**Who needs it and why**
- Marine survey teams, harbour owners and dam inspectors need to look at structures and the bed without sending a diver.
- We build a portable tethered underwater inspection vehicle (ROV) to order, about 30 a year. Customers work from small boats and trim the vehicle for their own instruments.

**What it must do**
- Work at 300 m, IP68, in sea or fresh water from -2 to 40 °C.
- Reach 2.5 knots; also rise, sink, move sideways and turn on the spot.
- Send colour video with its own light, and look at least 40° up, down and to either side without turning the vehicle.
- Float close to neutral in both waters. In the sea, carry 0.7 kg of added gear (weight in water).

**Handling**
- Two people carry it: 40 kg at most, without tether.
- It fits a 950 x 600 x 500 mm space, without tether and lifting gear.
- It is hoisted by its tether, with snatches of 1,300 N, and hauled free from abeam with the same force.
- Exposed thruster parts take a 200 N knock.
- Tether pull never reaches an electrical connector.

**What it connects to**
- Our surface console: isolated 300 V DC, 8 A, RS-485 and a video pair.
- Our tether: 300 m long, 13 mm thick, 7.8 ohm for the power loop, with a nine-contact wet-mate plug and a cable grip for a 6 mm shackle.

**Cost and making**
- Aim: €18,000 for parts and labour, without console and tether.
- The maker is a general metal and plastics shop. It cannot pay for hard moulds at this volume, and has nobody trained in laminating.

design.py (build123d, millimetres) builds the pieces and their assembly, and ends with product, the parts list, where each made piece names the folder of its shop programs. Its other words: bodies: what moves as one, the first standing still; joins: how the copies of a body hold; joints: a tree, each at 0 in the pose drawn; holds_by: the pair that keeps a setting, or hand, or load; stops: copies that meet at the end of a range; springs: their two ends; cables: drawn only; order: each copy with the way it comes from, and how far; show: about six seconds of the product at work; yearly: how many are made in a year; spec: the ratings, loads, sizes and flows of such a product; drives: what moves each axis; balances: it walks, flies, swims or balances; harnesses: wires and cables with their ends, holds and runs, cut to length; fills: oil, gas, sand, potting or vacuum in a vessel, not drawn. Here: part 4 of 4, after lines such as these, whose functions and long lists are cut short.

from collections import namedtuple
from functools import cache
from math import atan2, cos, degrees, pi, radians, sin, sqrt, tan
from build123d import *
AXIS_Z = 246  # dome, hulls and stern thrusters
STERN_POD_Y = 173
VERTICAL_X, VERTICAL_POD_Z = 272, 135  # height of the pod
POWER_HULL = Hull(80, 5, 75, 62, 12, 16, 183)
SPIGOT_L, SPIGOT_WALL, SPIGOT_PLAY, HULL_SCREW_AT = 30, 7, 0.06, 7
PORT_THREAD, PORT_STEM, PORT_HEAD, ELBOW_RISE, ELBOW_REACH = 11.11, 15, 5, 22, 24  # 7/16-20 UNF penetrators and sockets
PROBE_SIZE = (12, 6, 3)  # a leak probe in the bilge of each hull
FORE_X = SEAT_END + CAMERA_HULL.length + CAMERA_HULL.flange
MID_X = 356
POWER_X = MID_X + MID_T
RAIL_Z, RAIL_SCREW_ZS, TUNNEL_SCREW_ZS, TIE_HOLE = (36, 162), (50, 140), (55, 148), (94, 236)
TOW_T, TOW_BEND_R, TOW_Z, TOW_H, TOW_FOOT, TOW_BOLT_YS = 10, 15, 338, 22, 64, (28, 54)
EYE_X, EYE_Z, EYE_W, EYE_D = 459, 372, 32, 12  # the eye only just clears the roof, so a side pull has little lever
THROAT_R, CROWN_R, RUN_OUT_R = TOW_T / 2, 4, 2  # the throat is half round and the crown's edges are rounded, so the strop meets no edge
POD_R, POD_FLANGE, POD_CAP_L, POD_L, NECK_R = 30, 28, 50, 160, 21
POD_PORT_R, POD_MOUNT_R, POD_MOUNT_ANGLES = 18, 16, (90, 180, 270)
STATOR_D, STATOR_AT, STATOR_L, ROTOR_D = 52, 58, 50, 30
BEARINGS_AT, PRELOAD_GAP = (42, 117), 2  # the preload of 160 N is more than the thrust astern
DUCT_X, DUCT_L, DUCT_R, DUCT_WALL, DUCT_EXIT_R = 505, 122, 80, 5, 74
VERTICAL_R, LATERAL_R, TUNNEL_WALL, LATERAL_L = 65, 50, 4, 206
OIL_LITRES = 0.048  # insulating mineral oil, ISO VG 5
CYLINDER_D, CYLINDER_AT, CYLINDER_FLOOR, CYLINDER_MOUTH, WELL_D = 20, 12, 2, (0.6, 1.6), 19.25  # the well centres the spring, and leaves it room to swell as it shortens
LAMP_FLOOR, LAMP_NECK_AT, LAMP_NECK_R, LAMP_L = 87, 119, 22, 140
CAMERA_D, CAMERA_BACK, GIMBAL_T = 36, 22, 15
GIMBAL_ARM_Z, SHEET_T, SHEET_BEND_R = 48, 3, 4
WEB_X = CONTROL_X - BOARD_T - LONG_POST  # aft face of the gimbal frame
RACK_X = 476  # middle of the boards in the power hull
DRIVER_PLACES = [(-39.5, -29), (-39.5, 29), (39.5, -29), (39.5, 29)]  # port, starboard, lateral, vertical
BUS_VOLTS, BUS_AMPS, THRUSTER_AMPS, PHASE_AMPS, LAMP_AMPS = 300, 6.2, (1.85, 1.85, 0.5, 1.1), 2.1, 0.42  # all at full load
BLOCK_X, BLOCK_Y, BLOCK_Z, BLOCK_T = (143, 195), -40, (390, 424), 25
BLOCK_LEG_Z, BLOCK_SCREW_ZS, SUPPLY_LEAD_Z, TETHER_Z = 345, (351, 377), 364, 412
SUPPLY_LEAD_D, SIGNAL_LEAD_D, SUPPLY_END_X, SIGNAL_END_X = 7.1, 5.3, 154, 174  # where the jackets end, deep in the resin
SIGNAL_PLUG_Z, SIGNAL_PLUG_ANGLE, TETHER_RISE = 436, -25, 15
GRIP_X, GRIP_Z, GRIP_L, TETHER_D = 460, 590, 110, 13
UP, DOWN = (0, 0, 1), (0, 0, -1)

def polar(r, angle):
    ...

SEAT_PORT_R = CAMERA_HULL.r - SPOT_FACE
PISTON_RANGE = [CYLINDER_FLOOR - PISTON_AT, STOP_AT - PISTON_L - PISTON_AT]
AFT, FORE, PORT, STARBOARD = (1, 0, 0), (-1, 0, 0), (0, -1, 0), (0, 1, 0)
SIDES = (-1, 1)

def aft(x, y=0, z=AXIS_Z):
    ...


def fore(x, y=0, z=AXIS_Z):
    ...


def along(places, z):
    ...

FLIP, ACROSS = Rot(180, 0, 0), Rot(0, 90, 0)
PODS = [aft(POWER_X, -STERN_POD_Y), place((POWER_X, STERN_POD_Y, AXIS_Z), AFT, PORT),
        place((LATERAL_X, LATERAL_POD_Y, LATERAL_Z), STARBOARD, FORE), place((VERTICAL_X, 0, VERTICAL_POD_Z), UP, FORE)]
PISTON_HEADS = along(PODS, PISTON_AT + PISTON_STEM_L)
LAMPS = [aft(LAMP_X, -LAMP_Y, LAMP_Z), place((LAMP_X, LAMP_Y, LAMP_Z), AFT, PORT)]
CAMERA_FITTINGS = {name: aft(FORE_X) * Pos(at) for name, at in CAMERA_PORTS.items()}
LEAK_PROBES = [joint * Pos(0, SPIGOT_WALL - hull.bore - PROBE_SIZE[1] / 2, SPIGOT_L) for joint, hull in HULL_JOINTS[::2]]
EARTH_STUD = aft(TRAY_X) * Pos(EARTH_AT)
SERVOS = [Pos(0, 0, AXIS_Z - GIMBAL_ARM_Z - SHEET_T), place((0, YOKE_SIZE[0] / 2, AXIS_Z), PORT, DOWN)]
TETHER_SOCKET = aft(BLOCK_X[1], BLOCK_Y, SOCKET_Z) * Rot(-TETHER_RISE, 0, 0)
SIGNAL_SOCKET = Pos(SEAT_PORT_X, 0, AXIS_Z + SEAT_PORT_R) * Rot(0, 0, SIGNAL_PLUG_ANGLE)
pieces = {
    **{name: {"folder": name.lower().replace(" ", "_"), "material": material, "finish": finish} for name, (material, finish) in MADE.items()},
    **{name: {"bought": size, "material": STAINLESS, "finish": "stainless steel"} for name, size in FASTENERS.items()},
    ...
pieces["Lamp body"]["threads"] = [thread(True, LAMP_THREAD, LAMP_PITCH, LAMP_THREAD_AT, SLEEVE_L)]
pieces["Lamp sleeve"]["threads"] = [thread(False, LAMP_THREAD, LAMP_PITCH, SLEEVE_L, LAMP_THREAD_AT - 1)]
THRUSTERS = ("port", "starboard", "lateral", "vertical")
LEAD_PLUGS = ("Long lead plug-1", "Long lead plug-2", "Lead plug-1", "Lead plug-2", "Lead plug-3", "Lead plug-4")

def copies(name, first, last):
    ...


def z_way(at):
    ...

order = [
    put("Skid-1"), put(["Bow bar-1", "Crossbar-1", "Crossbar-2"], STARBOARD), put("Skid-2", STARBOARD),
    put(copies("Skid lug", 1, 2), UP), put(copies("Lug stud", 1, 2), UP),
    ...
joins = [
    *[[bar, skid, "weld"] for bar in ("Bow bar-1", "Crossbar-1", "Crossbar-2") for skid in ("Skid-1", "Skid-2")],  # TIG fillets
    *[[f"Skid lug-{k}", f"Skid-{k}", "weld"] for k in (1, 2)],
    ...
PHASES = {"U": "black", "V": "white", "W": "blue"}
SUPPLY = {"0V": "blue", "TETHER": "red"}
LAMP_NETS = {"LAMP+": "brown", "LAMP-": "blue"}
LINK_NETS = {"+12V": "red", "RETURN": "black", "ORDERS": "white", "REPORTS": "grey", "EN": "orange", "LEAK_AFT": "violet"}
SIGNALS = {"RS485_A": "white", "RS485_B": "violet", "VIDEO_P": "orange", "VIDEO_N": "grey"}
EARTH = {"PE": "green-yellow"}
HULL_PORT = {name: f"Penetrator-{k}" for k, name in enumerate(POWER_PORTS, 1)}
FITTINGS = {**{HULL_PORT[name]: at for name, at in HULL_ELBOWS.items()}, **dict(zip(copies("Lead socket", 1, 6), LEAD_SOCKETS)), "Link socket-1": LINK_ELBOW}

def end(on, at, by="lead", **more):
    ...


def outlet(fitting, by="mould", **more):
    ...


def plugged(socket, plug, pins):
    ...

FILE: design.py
def splice(at):
    """Soldered to the tether socket's tails in the junction block's open pocket; the resin that is poured afterwards holds it."""
    return end("Potting-1", at, "solder", pitch=1.2, fitted_in_place=True, after="Link plug-1")


def stem(on, fitting, count, **more):
    """The wires that leave a hull fitting on its dry side, in a ring."""
    at = fitting * Pos(0, 0, -PORT_STEM) * FLIP
    return end(on, at, pins={str(k + 1): list((at * Pos(polar(0.9 + count / 8, 360 * k / count))).position) for k in range(count)}, **more)


def inlet(fitting, nets):
    return stem(fitting, FITTINGS[fitting], len(nets))


def header(board_copy, number, threaded=False):
    """Wires that come in through a port get their housing after they are threaded."""
    return {"board": board_copy, "ref": f"J{number}", "keyed": "label", "fitted_in_place": threaded}


def to_side(side, way):
    return [[step[0], side * step[1], step[2]] if isinstance(step, list) else step for step in way]


def coil(at, radii, start, finish):
    """Slack that lets a housing be opened, coiled about its axis with a point every 30 degrees."""
    return [list((at * Pos(*polar(r, 30 * k), start + (finish - start) * k / (len(radii) - 1))).position) for k, r in enumerate(radii)]


def harness(name, after, start, way, finish, holds=None, **run):
    return {"name": name, "after": after, "ends": {"a": start, "b": finish}, "holds": holds or {}, "runs": [{"via": ["a", *way, "b"], **run}]}


def wires(nets, size, amps, pins=None):
    return {"wires": [[net, f"a.{k}", f"b.{pins[k - 1] if pins else k}", f"{size} {colour}", amps] for k, (net, colour) in enumerate(nets.items(), 1)]}


def cable(kind, d, nets, amps, earth_pin=None):
    """The first two cores, or all three phases, carry the load."""
    pins = {net: str(earth_pin if net in EARTH else k) for k, net in enumerate(nets, 1)}
    cores = [[net, pins[net], pins[net], colour, amps if k < 3 or net in PHASES else 0.01] for k, (net, colour) in enumerate(nets.items(), 1)]
    return {"cables": [{"kind": kind, "d": d, "from": "a", "to": "b", "cores": cores}]}


def on_web(side):
    return {"web": {"tie": "Gimbal frame-1", "at": [WEB_X - SHEET_T - 1.5, side * 11, AXIS_Z], "along": [0, -side, 0]}}


def on_tunnel(side, z):
    return {"tunnel": {"by": "tape", "on": "Vertical tunnel-1", "at": [VERTICAL_X, side * (VERTICAL_R + 4), z], "along": FORE}}


ON_ARM = {"arm": {"tie": "Thruster bulkhead-1", "at": [MID_X - 3.5, -TIE_HOLE[0], AXIS_Z - 24], "along": PORT}}
IN_BLOCK = {"block": {"by": "Junction block-1", "at": [FORE_X - 6, BLOCK_Y, SUPPLY_LEAD_Z], "along": FORE}}  # resin fills the bore round the jacket
THRUSTER_WAYS = ([74], [74],
                 [58, "arm", 296, [351, -122, 218], [362, -146, 215], [393, -148, 210], [431, -140, 189], [455, -137, 143], [457, -128, 96], [444, -117, 76]],
                 [120, [344, 15, 155], [333, 11, 134], [305, 4, 117]])
PHASE_WAYS = ([90, [394, 39, 224], [410, 25, 208], [428, 10, 203]], [160, [400, 16, 198], [430, 12, 191], [490, 8, 194], [510, 8, 202]])
FEED_WAY = [(55, 39), (64, 26), (66, 0), (64, -26), (55, -39)]  # round the edge of the tray
LAMP_WAY = [92, [339, 71, 288], [320, 75, 292], [298, 71, 288], "tunnel", 262, [240, 74, 282], [205, 98, 270], [178, 112, 256], [151, 121, 239], [139, 128, 212], [138, 128, 182], [139, 138, 155]]
LINK_WAY = [92, [337, 62, 303], [308, 71, 309], "tunnel"]
# The whole bight from plug to grip is free: 635 long, against 460 with the tether trailing astern
TETHER_WAY = [635, [272, -39, 441], [302, -34, 468], [364, -22, 508], [410, -14, 518], [446, -12, 503], [474, -12, 470], [498, 6, 428], [532, 46, 420],
              [552, 80, 458], [532, 74, 502], [492, 34, 526], [465, 6, 560], "grip", 291]
TETHER_HOLDS = {"grip": {"by": "Cable grip-1", "at": [GRIP_X, 0, GRIP_Z + 20], "along": UP}}
# Two cores for each pole, two twisted pairs and earth: 43 g/m of copper, which the foamed jacket floats
TETHER_CORES = [*[(net, colour, BUS_AMPS / 2) for net, colour in [*SUPPLY.items()] * 2], *[(net, f"{colour} 0.25 mm2", 0.01) for net, colour in SIGNALS.items()],
                ("PE", EARTH["PE"], 0.01)]
# The lanyard keeps the signal plug. It is hitched to the fore limb of the tow eye, so both its ends ride on the frame and the tether can't draw it taut
LANYARD = [([48, 0, 442], [1, 0, 0]), ([125, -14, 440], [1, 0, 0.2]), ([270, -16, 482], [1, 0, 0.1]), ([367, -14, 458], [1, 0, -0.4]), ([426, -10, 426], [1, 0, -1]),
           ([EYE_X - EYE_D / 2 - THROAT_R, -TOW_T / 2 - 1, EYE_Z], [0.2, 0, -1])]
supply_wires = {
    "name": "Supply wires", "after": "Board screw-22",
    "ends": {"a": inlet(HULL_PORT["supply"], SUPPLY | EARTH), "b": header("Power board-1", 1, True),
             "pe": {"on": "Earth screw-1", "by": "ring M4", "at": list(EARTH_STUD.position), "out": UP, "row": AFT, "after": "Earth screw-1"}},
    "runs": [["a", 55, [398, -16, 292], [412, -16, 291], "b"], ["a", 48, [393, -14, 289], [396, -5, 299], [388, 0, 301], "pe"]],
    "wires": [["0V>GND", "a.1", "b.1", "AWG16 PTFE blue", BUS_AMPS], ["TETHER", "a.2", "b.2", "AWG16 PTFE red", BUS_AMPS], ["PE", "a.3", "pe.1", "AWG16 PTFE green-yellow"]]}
harnesses = [
    # In the water
    harness("Tether", "Cable grip-1", end("Tether plug-1", TETHER_SOCKET * Pos(0, 0, 51), "mould"), TETHER_WAY,
            {"by": "open", "at": [GRIP_X + 16, 0, 900], "out": [-0.1, 0, -1]}, TETHER_HOLDS)
    | {"cables": [{"kind": "9x0.75 neutrally buoyant PUR tether cable with aramid core", "d": TETHER_D, "from": "a", "to": "b",
                   "cores": [[net, str(k), str(k), colour, amps] for k, (net, colour, amps) in enumerate(TETHER_CORES, 1)]}]},
    # Signal and supply lead are spliced to the tether socket's tails before the pour; the tails are left out
    harness("Signal lead", "Link plug-1", splice(fore(SIGNAL_END_X, BLOCK_Y, TETHER_Z)), [132, [140, BLOCK_Y, TETHER_Z], [105, -32, 424]],
            end("Signal socket-1", SIGNAL_SOCKET * Pos(ELBOW_REACH, 0, SIGNAL_PLUG_Z - AXIS_Z - SEAT_PORT_R) * ACROSS, "M12 4", drawn="Signal plug-1", after="Signal plug-1"))
    | cable("4x0.25 screened twisted-pair PUR cable", 5.3, SIGNALS, 0.05),
    harness("Supply lead", "Link plug-1", outlet(HULL_PORT["supply"]), [*to_side(-1, LINK_WAY), 125, [245, -68, 322], [229, -58, 347], [211, -44, 362], "block", 28],
            splice(aft(SUPPLY_END_X, BLOCK_Y, SUPPLY_LEAD_Z)), on_tunnel(-1, 311) | IN_BLOCK)
    | cable("3x1.5 PUR cable", SUPPLY_LEAD_D, SUPPLY | EARTH, BUS_AMPS, 3),
    harness("Link", "Link plug-1", outlet(HULL_PORT["link"]), [*LINK_WAY, 75, [250, 71, 310], [231, 73, 294]], plugged("Link socket-1", "Link plug-1", 8), on_tunnel(1, 311))
    | cable("7x0.34 PUR cable", 6.3, LINK_NETS | EARTH, 0.8, 8),
    *[harness(f"{name.title()} thruster lead", plug, outlet(HULL_PORT[name]), way, plugged(f"Lead socket-{k}", plug, 4), ON_ARM if "arm" in way else None)
      | cable("4x0.75 PUR cable", 6.4, PHASES | EARTH, PHASE_AMPS, 4) for k, (name, way, plug) in enumerate(zip(THRUSTERS, THRUSTER_WAYS, LEAD_PLUGS), 1)],
    *[harness(f"{name.title()} lamp lead", plug, outlet(HULL_PORT[f"{name} lamp"]), to_side(side, LAMP_WAY), plugged(f"Lead socket-{k}", plug, 4), on_tunnel(side, 286))
      | cable("3x0.5 PUR cable", 5.1, LAMP_NETS | EARTH, LAMP_AMPS, 4) for k, name, side, plug in zip((5, 6), THRUSTERS, SIDES, LEAD_PLUGS[4:])],
    # In the pods and lamps
    *[harness(f"{name.title()} stator wires", f"Lead socket-{k}", inlet(f"Lead socket-{k}", PHASES), [115, *coil(PODS[k - 1], [POD_PORT_R] * 9, POD_CAP_L - 5, POD_CAP_L - 6)],
              end(f"Thruster stator-{k}", PODS[k - 1] * Pos(0, -POD_PORT_R - 0.7, STATOR_AT - 6) * FLIP, "solder", pitch=1.3), dressed=True)
      | wires(PHASES, "AWG22 PTFE", PHASE_AMPS) for k, name in enumerate(THRUSTERS, 1)],
    *[harness(f"{name.title()} holder wires", f"Lead socket-{k + 4}", inlet(f"Lead socket-{k + 4}", LAMP_NETS),
              [90, *coil(LAMPS[k - 1], [min(6, n + 2, 29 - n) for n in range(27)], 117, 97)],
              end(f"Lamp holder-{k}", LAMPS[k - 1] * Pos(0, 0, LAMP_FLOOR), "screw", pitch=5))
      | wires(LAMP_NETS, "AWG22 PTFE", LAMP_AMPS) for k, name in enumerate(THRUSTERS[:2], 1)],
    # In the power hull
    supply_wires,
    harness("Power link wires", "Board screw-22", inlet(HULL_PORT["link"], LINK_NETS), [58, [398, 16, 292], [412, 16, 291]], header("Power board-1", 2, True))
    | wires(LINK_NETS, "AWG24 PTFE", 0.8),
    *[harness(f"{name.title()} lamp wires", "Board screw-22", inlet(HULL_PORT[f"{name} lamp"], LAMP_NETS), to_side(side, [60, [392, 40, 268], [396, 37, 282], [405, 31, 286]]),
              header("Power board-1", number, True)) | wires(LAMP_NETS, "AWG20 PTFE", LAMP_AMPS) for number, name, side in zip((7, 8), THRUSTERS, SIDES)],
    *[harness(f"{name.title()} phase wires", "Board screw-22", inlet(HULL_PORT[name], PHASES), to_side(SIDES[k % 2], PHASE_WAYS[k // 2]), header(f"Motor driver board-{k + 1}", 2, True))
      | wires(PHASES, "AWG20 PTFE", PHASE_AMPS) for k, name in enumerate(THRUSTERS)],
    *[harness(f"{name.title()} driver feed", "Board screw-22", header("Power board-1", k + 2),
              to_side(SIDES[y > 0], [125, *[[RACK_X + x, out, AXIS_Z + up] for out, up in FEED_WAY]]), header(f"Motor driver board-{k}", 1))
      | wires({f"HV{k}>+300V": "red", "GND": "black", f"CMD{k}>CMD": "white", "RUN>EN": "orange"}, "AWG22 PTFE", THRUSTER_AMPS[k - 1])
      for k, (name, (x, y)) in enumerate(zip(THRUSTERS, DRIVER_PLACES), 1)],
    harness("Aft leak wires", "Board screw-22", end("Leak probe-2", LEAK_PROBES[1] * Pos(0, 0, PROBE_SIZE[2]), pitch=1.5),
            [122, [420, 14, 180], [414, 44, 194], [411, 64, 220], "rim", 125, [412, 62, 276], [420, 44, 293], [432, 22, 290]], header("Power board-1", 9),
            {"rim": {"by": "glue", "on": "Power hull cap-1", "at": [POWER_X + POWER_HULL.flange + SPIGOT_L + 1.5, 70, AXIS_Z], "along": UP}}, cover="twisted")
    | wires({"LEAK_AFT": "violet", "RETURN": "black"}, "AWG26 PTFE 600 V", 0.01),
    # In the camera hull
    harness("Fore leak wires", "Long post-4", end("Leak probe-1", LEAK_PROBES[0] * Pos(0, 0, PROBE_SIZE[2]), pitch=1.5), [78, [126, 5, 162], [114, 12, 182], [117, 14, 198]],
            header("Control board-1", 7), cover="twisted") | wires({"LEAK": "violet", "GND": "black"}, "AWG26 PTFE", 0.01),
    harness("Control link wires", "Long post-4", inlet("Link socket-1", LINK_NETS), [100, [150, 66, 246], [120, 66, 246], [106, 55, 246]], header("Control board-1", 1, True))
    | wires({net + {"+12V": ">VIN", "RETURN": ">GND"}.get(net, ""): colour for net, colour in LINK_NETS.items()}, "AWG24 PTFE", 0.8),
    harness("Depth wires", "Long post-4", stem("Depth sensor-1", CAMERA_FITTINGS["depth"], 3), [90, [150, -3, 178], [125, -8, 180], [116, -11, 192]], header("Control board-1", 6, True))
    | wires({"+5V": "red", "GND": "black", "DEPTH": "white"}, "AWG26 PTFE", 0.01),
    harness("Signal wires", "Rack screw-4", stem("Signal socket-1", SIGNAL_SOCKET, 4),  # the loop lets the tube stand 110 off its cap
            [245, [48, -2, 316], [66, -22, 314], [80, -52, 296], [86, -70, 266], [97, -73, 252], [107, -68, 268], [108, -48, 295], [106, -20, 300], [113, -3, 292]],
            header("Control board-1", 2, True), cover="twisted")
    | wires(SIGNALS, "AWG26 PTFE", 0.05, (1, 2, 4, 5)),
    harness("Camera wires", "Rack screw-4", end("Camera-1", aft(CAMERA_BACK), pitch=1), [88, [36, -6, 247], [48, -26, 247], [63, -27, 246], "web", 80, [72, -3, 254], [95, -8, 262]],
            header("Control board-1", 3), on_web(-1), cover="twisted") | wires({"+12V": "red", "GND": "black", "VIDEO": "yellow"}, "AWG28 silicone", 0.2),
    harness("Pan wires", "Rack screw-4", end("Servo case-1", SERVOS[0] * Pos(30, 0, -10) * ACROSS, pitch=1), [125, [55, 4, 186], [85, 10, 192], [112, 16, 220]],
            header("Control board-1", 4), cover="twisted") | wires({"+12V": "red", "GND": "black", "PAN": "white"}, "AWG28 silicone", 0.25),
    harness("Tilt wires", "Rack screw-4", end("Servo case-2", Pos(5, 50, AXIS_Z + 10), pitch=1),
            [60, [10, 44, 278], "yoke", 125, [16, 1, 286], [42, 12, 282], [61, 26, 256], "web", 80, [72, 3, 254], [95, 8, 262]], header("Control board-1", 5),
            {"yoke": {"tie": "Pan yoke-1", "at": [GIMBAL_T / 2 + 1.5, 16, AXIS_Z + 41], "along": PORT}, **on_web(1)}, cover="twisted")
    | wires({"+12V": "red", "GND": "black", "TILT": "white"}, "AWG28 silicone", 0.25),
]

RATINGS = ((1.25, 2.5, 18000), (1.25, 2.5, 18000), (0.3, 0.6, 21000), (0.65, 1.3, 21000))  # N m rated and peak, degrees a second
product = {
    "name": "Tethered underwater inspection ROV",
    "yearly": 30,
    "pieces": pieces,
    "bodies": {
        "vehicle": [],
        **{f"{name} rotor": [f"{name.title()} propeller-1", *[f"{piece}-{k}" for piece in ("Propeller shaft", "Thruster rotor", "Shaft washer", "Shaft nut")],
                             *[f"{piece}-{n}" for piece in ("Drive pin", "Shaft bearing inner") for n in (k, k + 4)]] for k, name in enumerate(THRUSTERS, 1)},
        **{f"{name} piston": [f"Compensator piston-{k}", f"Piston O-ring-{k}"] for k, name in enumerate(THRUSTERS, 1)},
        "yoke": ["Pan yoke-1", "Servo output-1", "Shaft set screw-1", "Trunnion pin-1", "Trunnion bearing inner-1", "Trunnion bearing outer-2",
                 "Servo case-2", "Servo screw-1", "Servo screw-2"],
        "camera": ["Camera cradle-1", "Camera-1", "Camera set screw-1", "Servo output-2", "Shaft set screw-2", "Trunnion pin-2", "Trunnion bearing inner-2"]},
    "joins": joins,
    "joints": [
        *[{"name": f"{name} propeller", "type": "hinge", "on": "vehicle", "moves": f"{name} rotor", "at": list(at.position), "axis": z_way(at)}
          for name, at in zip(THRUSTERS, along(PODS, BEARINGS_AT[1]))],
        *[{"name": f"{name} compensator", "type": "slide", "on": "vehicle", "moves": f"{name} piston", "at": list(at.position), "axis": z_way(at),
           "range": PISTON_RANGE, "holds_by": "load"} for name, at in zip(THRUSTERS, PISTON_HEADS)],
        {"name": "pan", "type": "hinge", "on": "vehicle", "moves": "yoke", "at": [0, 0, AXIS_Z], "axis": UP, "range": [-45, 45]},
        {"name": "tilt", "type": "hinge", "on": "yoke", "moves": "camera", "at": [0, 0, AXIS_Z], "axis": STARBOARD, "range": [-45, 45]}],
    "stops": [{"joint": f"{name} compensator", "at": at, "between": [f"Compensator piston-{k}", f"{stop}-{k}"]}
              for k, name in enumerate(THRUSTERS, 1) for at, stop in zip(PISTON_RANGE, ("Pod cap", "Stop washer"))],
    "springs": [{"copy": f"Compensator spring-{k}", "from": ["vehicle", list(floor.position)], "to": [f"{name} piston", list(head.position)]}
                for k, (name, floor, head) in enumerate(zip(THRUSTERS, along(PODS, CYLINDER_FLOOR), PISTON_HEADS), 1)],
    "fills": [{"in": pod, "of": "mineral oil", "litres": OIL_LITRES} for pod in copies("Pod body", 1, 4)],
    "drives": [
        *[{"joint": f"{name} propeller", "by": [f"Thruster stator-{k}", f"Thruster rotor-{k}"], "rated": rated, "peak": peak, "speed": speed}
          for k, (name, (rated, peak, speed)) in enumerate(zip(THRUSTERS, RATINGS), 1)],
        *[{"joint": name, "by": [f"Servo case-{k}", f"Servo output-{k}"], "rated": 0.3, "peak": 0.6, "speed": 30} for k, name in enumerate(("pan", "tilt"), 1)]],
    "balances": True,
    "harnesses": harnesses,
    "cables": [{"d": 2, "finish": "black rubber", "through": [["vehicle", at, way] for at, way in LANYARD]}],  # a cord that carries no current
    "order": order,
    "show": [
        {"light": True, "seconds": 0.5},
        {"move": {"vertical propeller": 1080, "tilt": -40}, "seconds": 1.5},
        {"move": {"port propeller": 1440, "starboard propeller": -1440, "tilt": 10, "pan": 40}, "seconds": 2},
        {"move": {"lateral propeller": 1440, "port propeller": 2160, "starboard propeller": -720, "pan": -30}, "seconds": 2.5}],
    "spec": {"grams": 34000, "depth_m": 300, "volts": BUS_VOLTS, "watts": round(BUS_VOLTS * BUS_AMPS), "ip": 68, "celsius": [-2, 40],
             "loads": [{"on": "Tow bar-1", "newtons": 1300, "way": UP, "at": [EYE_X, 0, EYE_Z]},  # hoisted by the tether, with a snatch of 4 g
                       {"on": "Tow bar-1", "newtons": 1300, "way": PORT, "at": [EYE_X, 0, EYE_Z]},  # hauled free from abeam
                       {"on": "Stern duct-1", "newtons": 200, "way": UP, "at": [DUCT_X + DUCT_L / 2, -STERN_POD_Y, AXIS_Z - DUCT_R]}]},
}
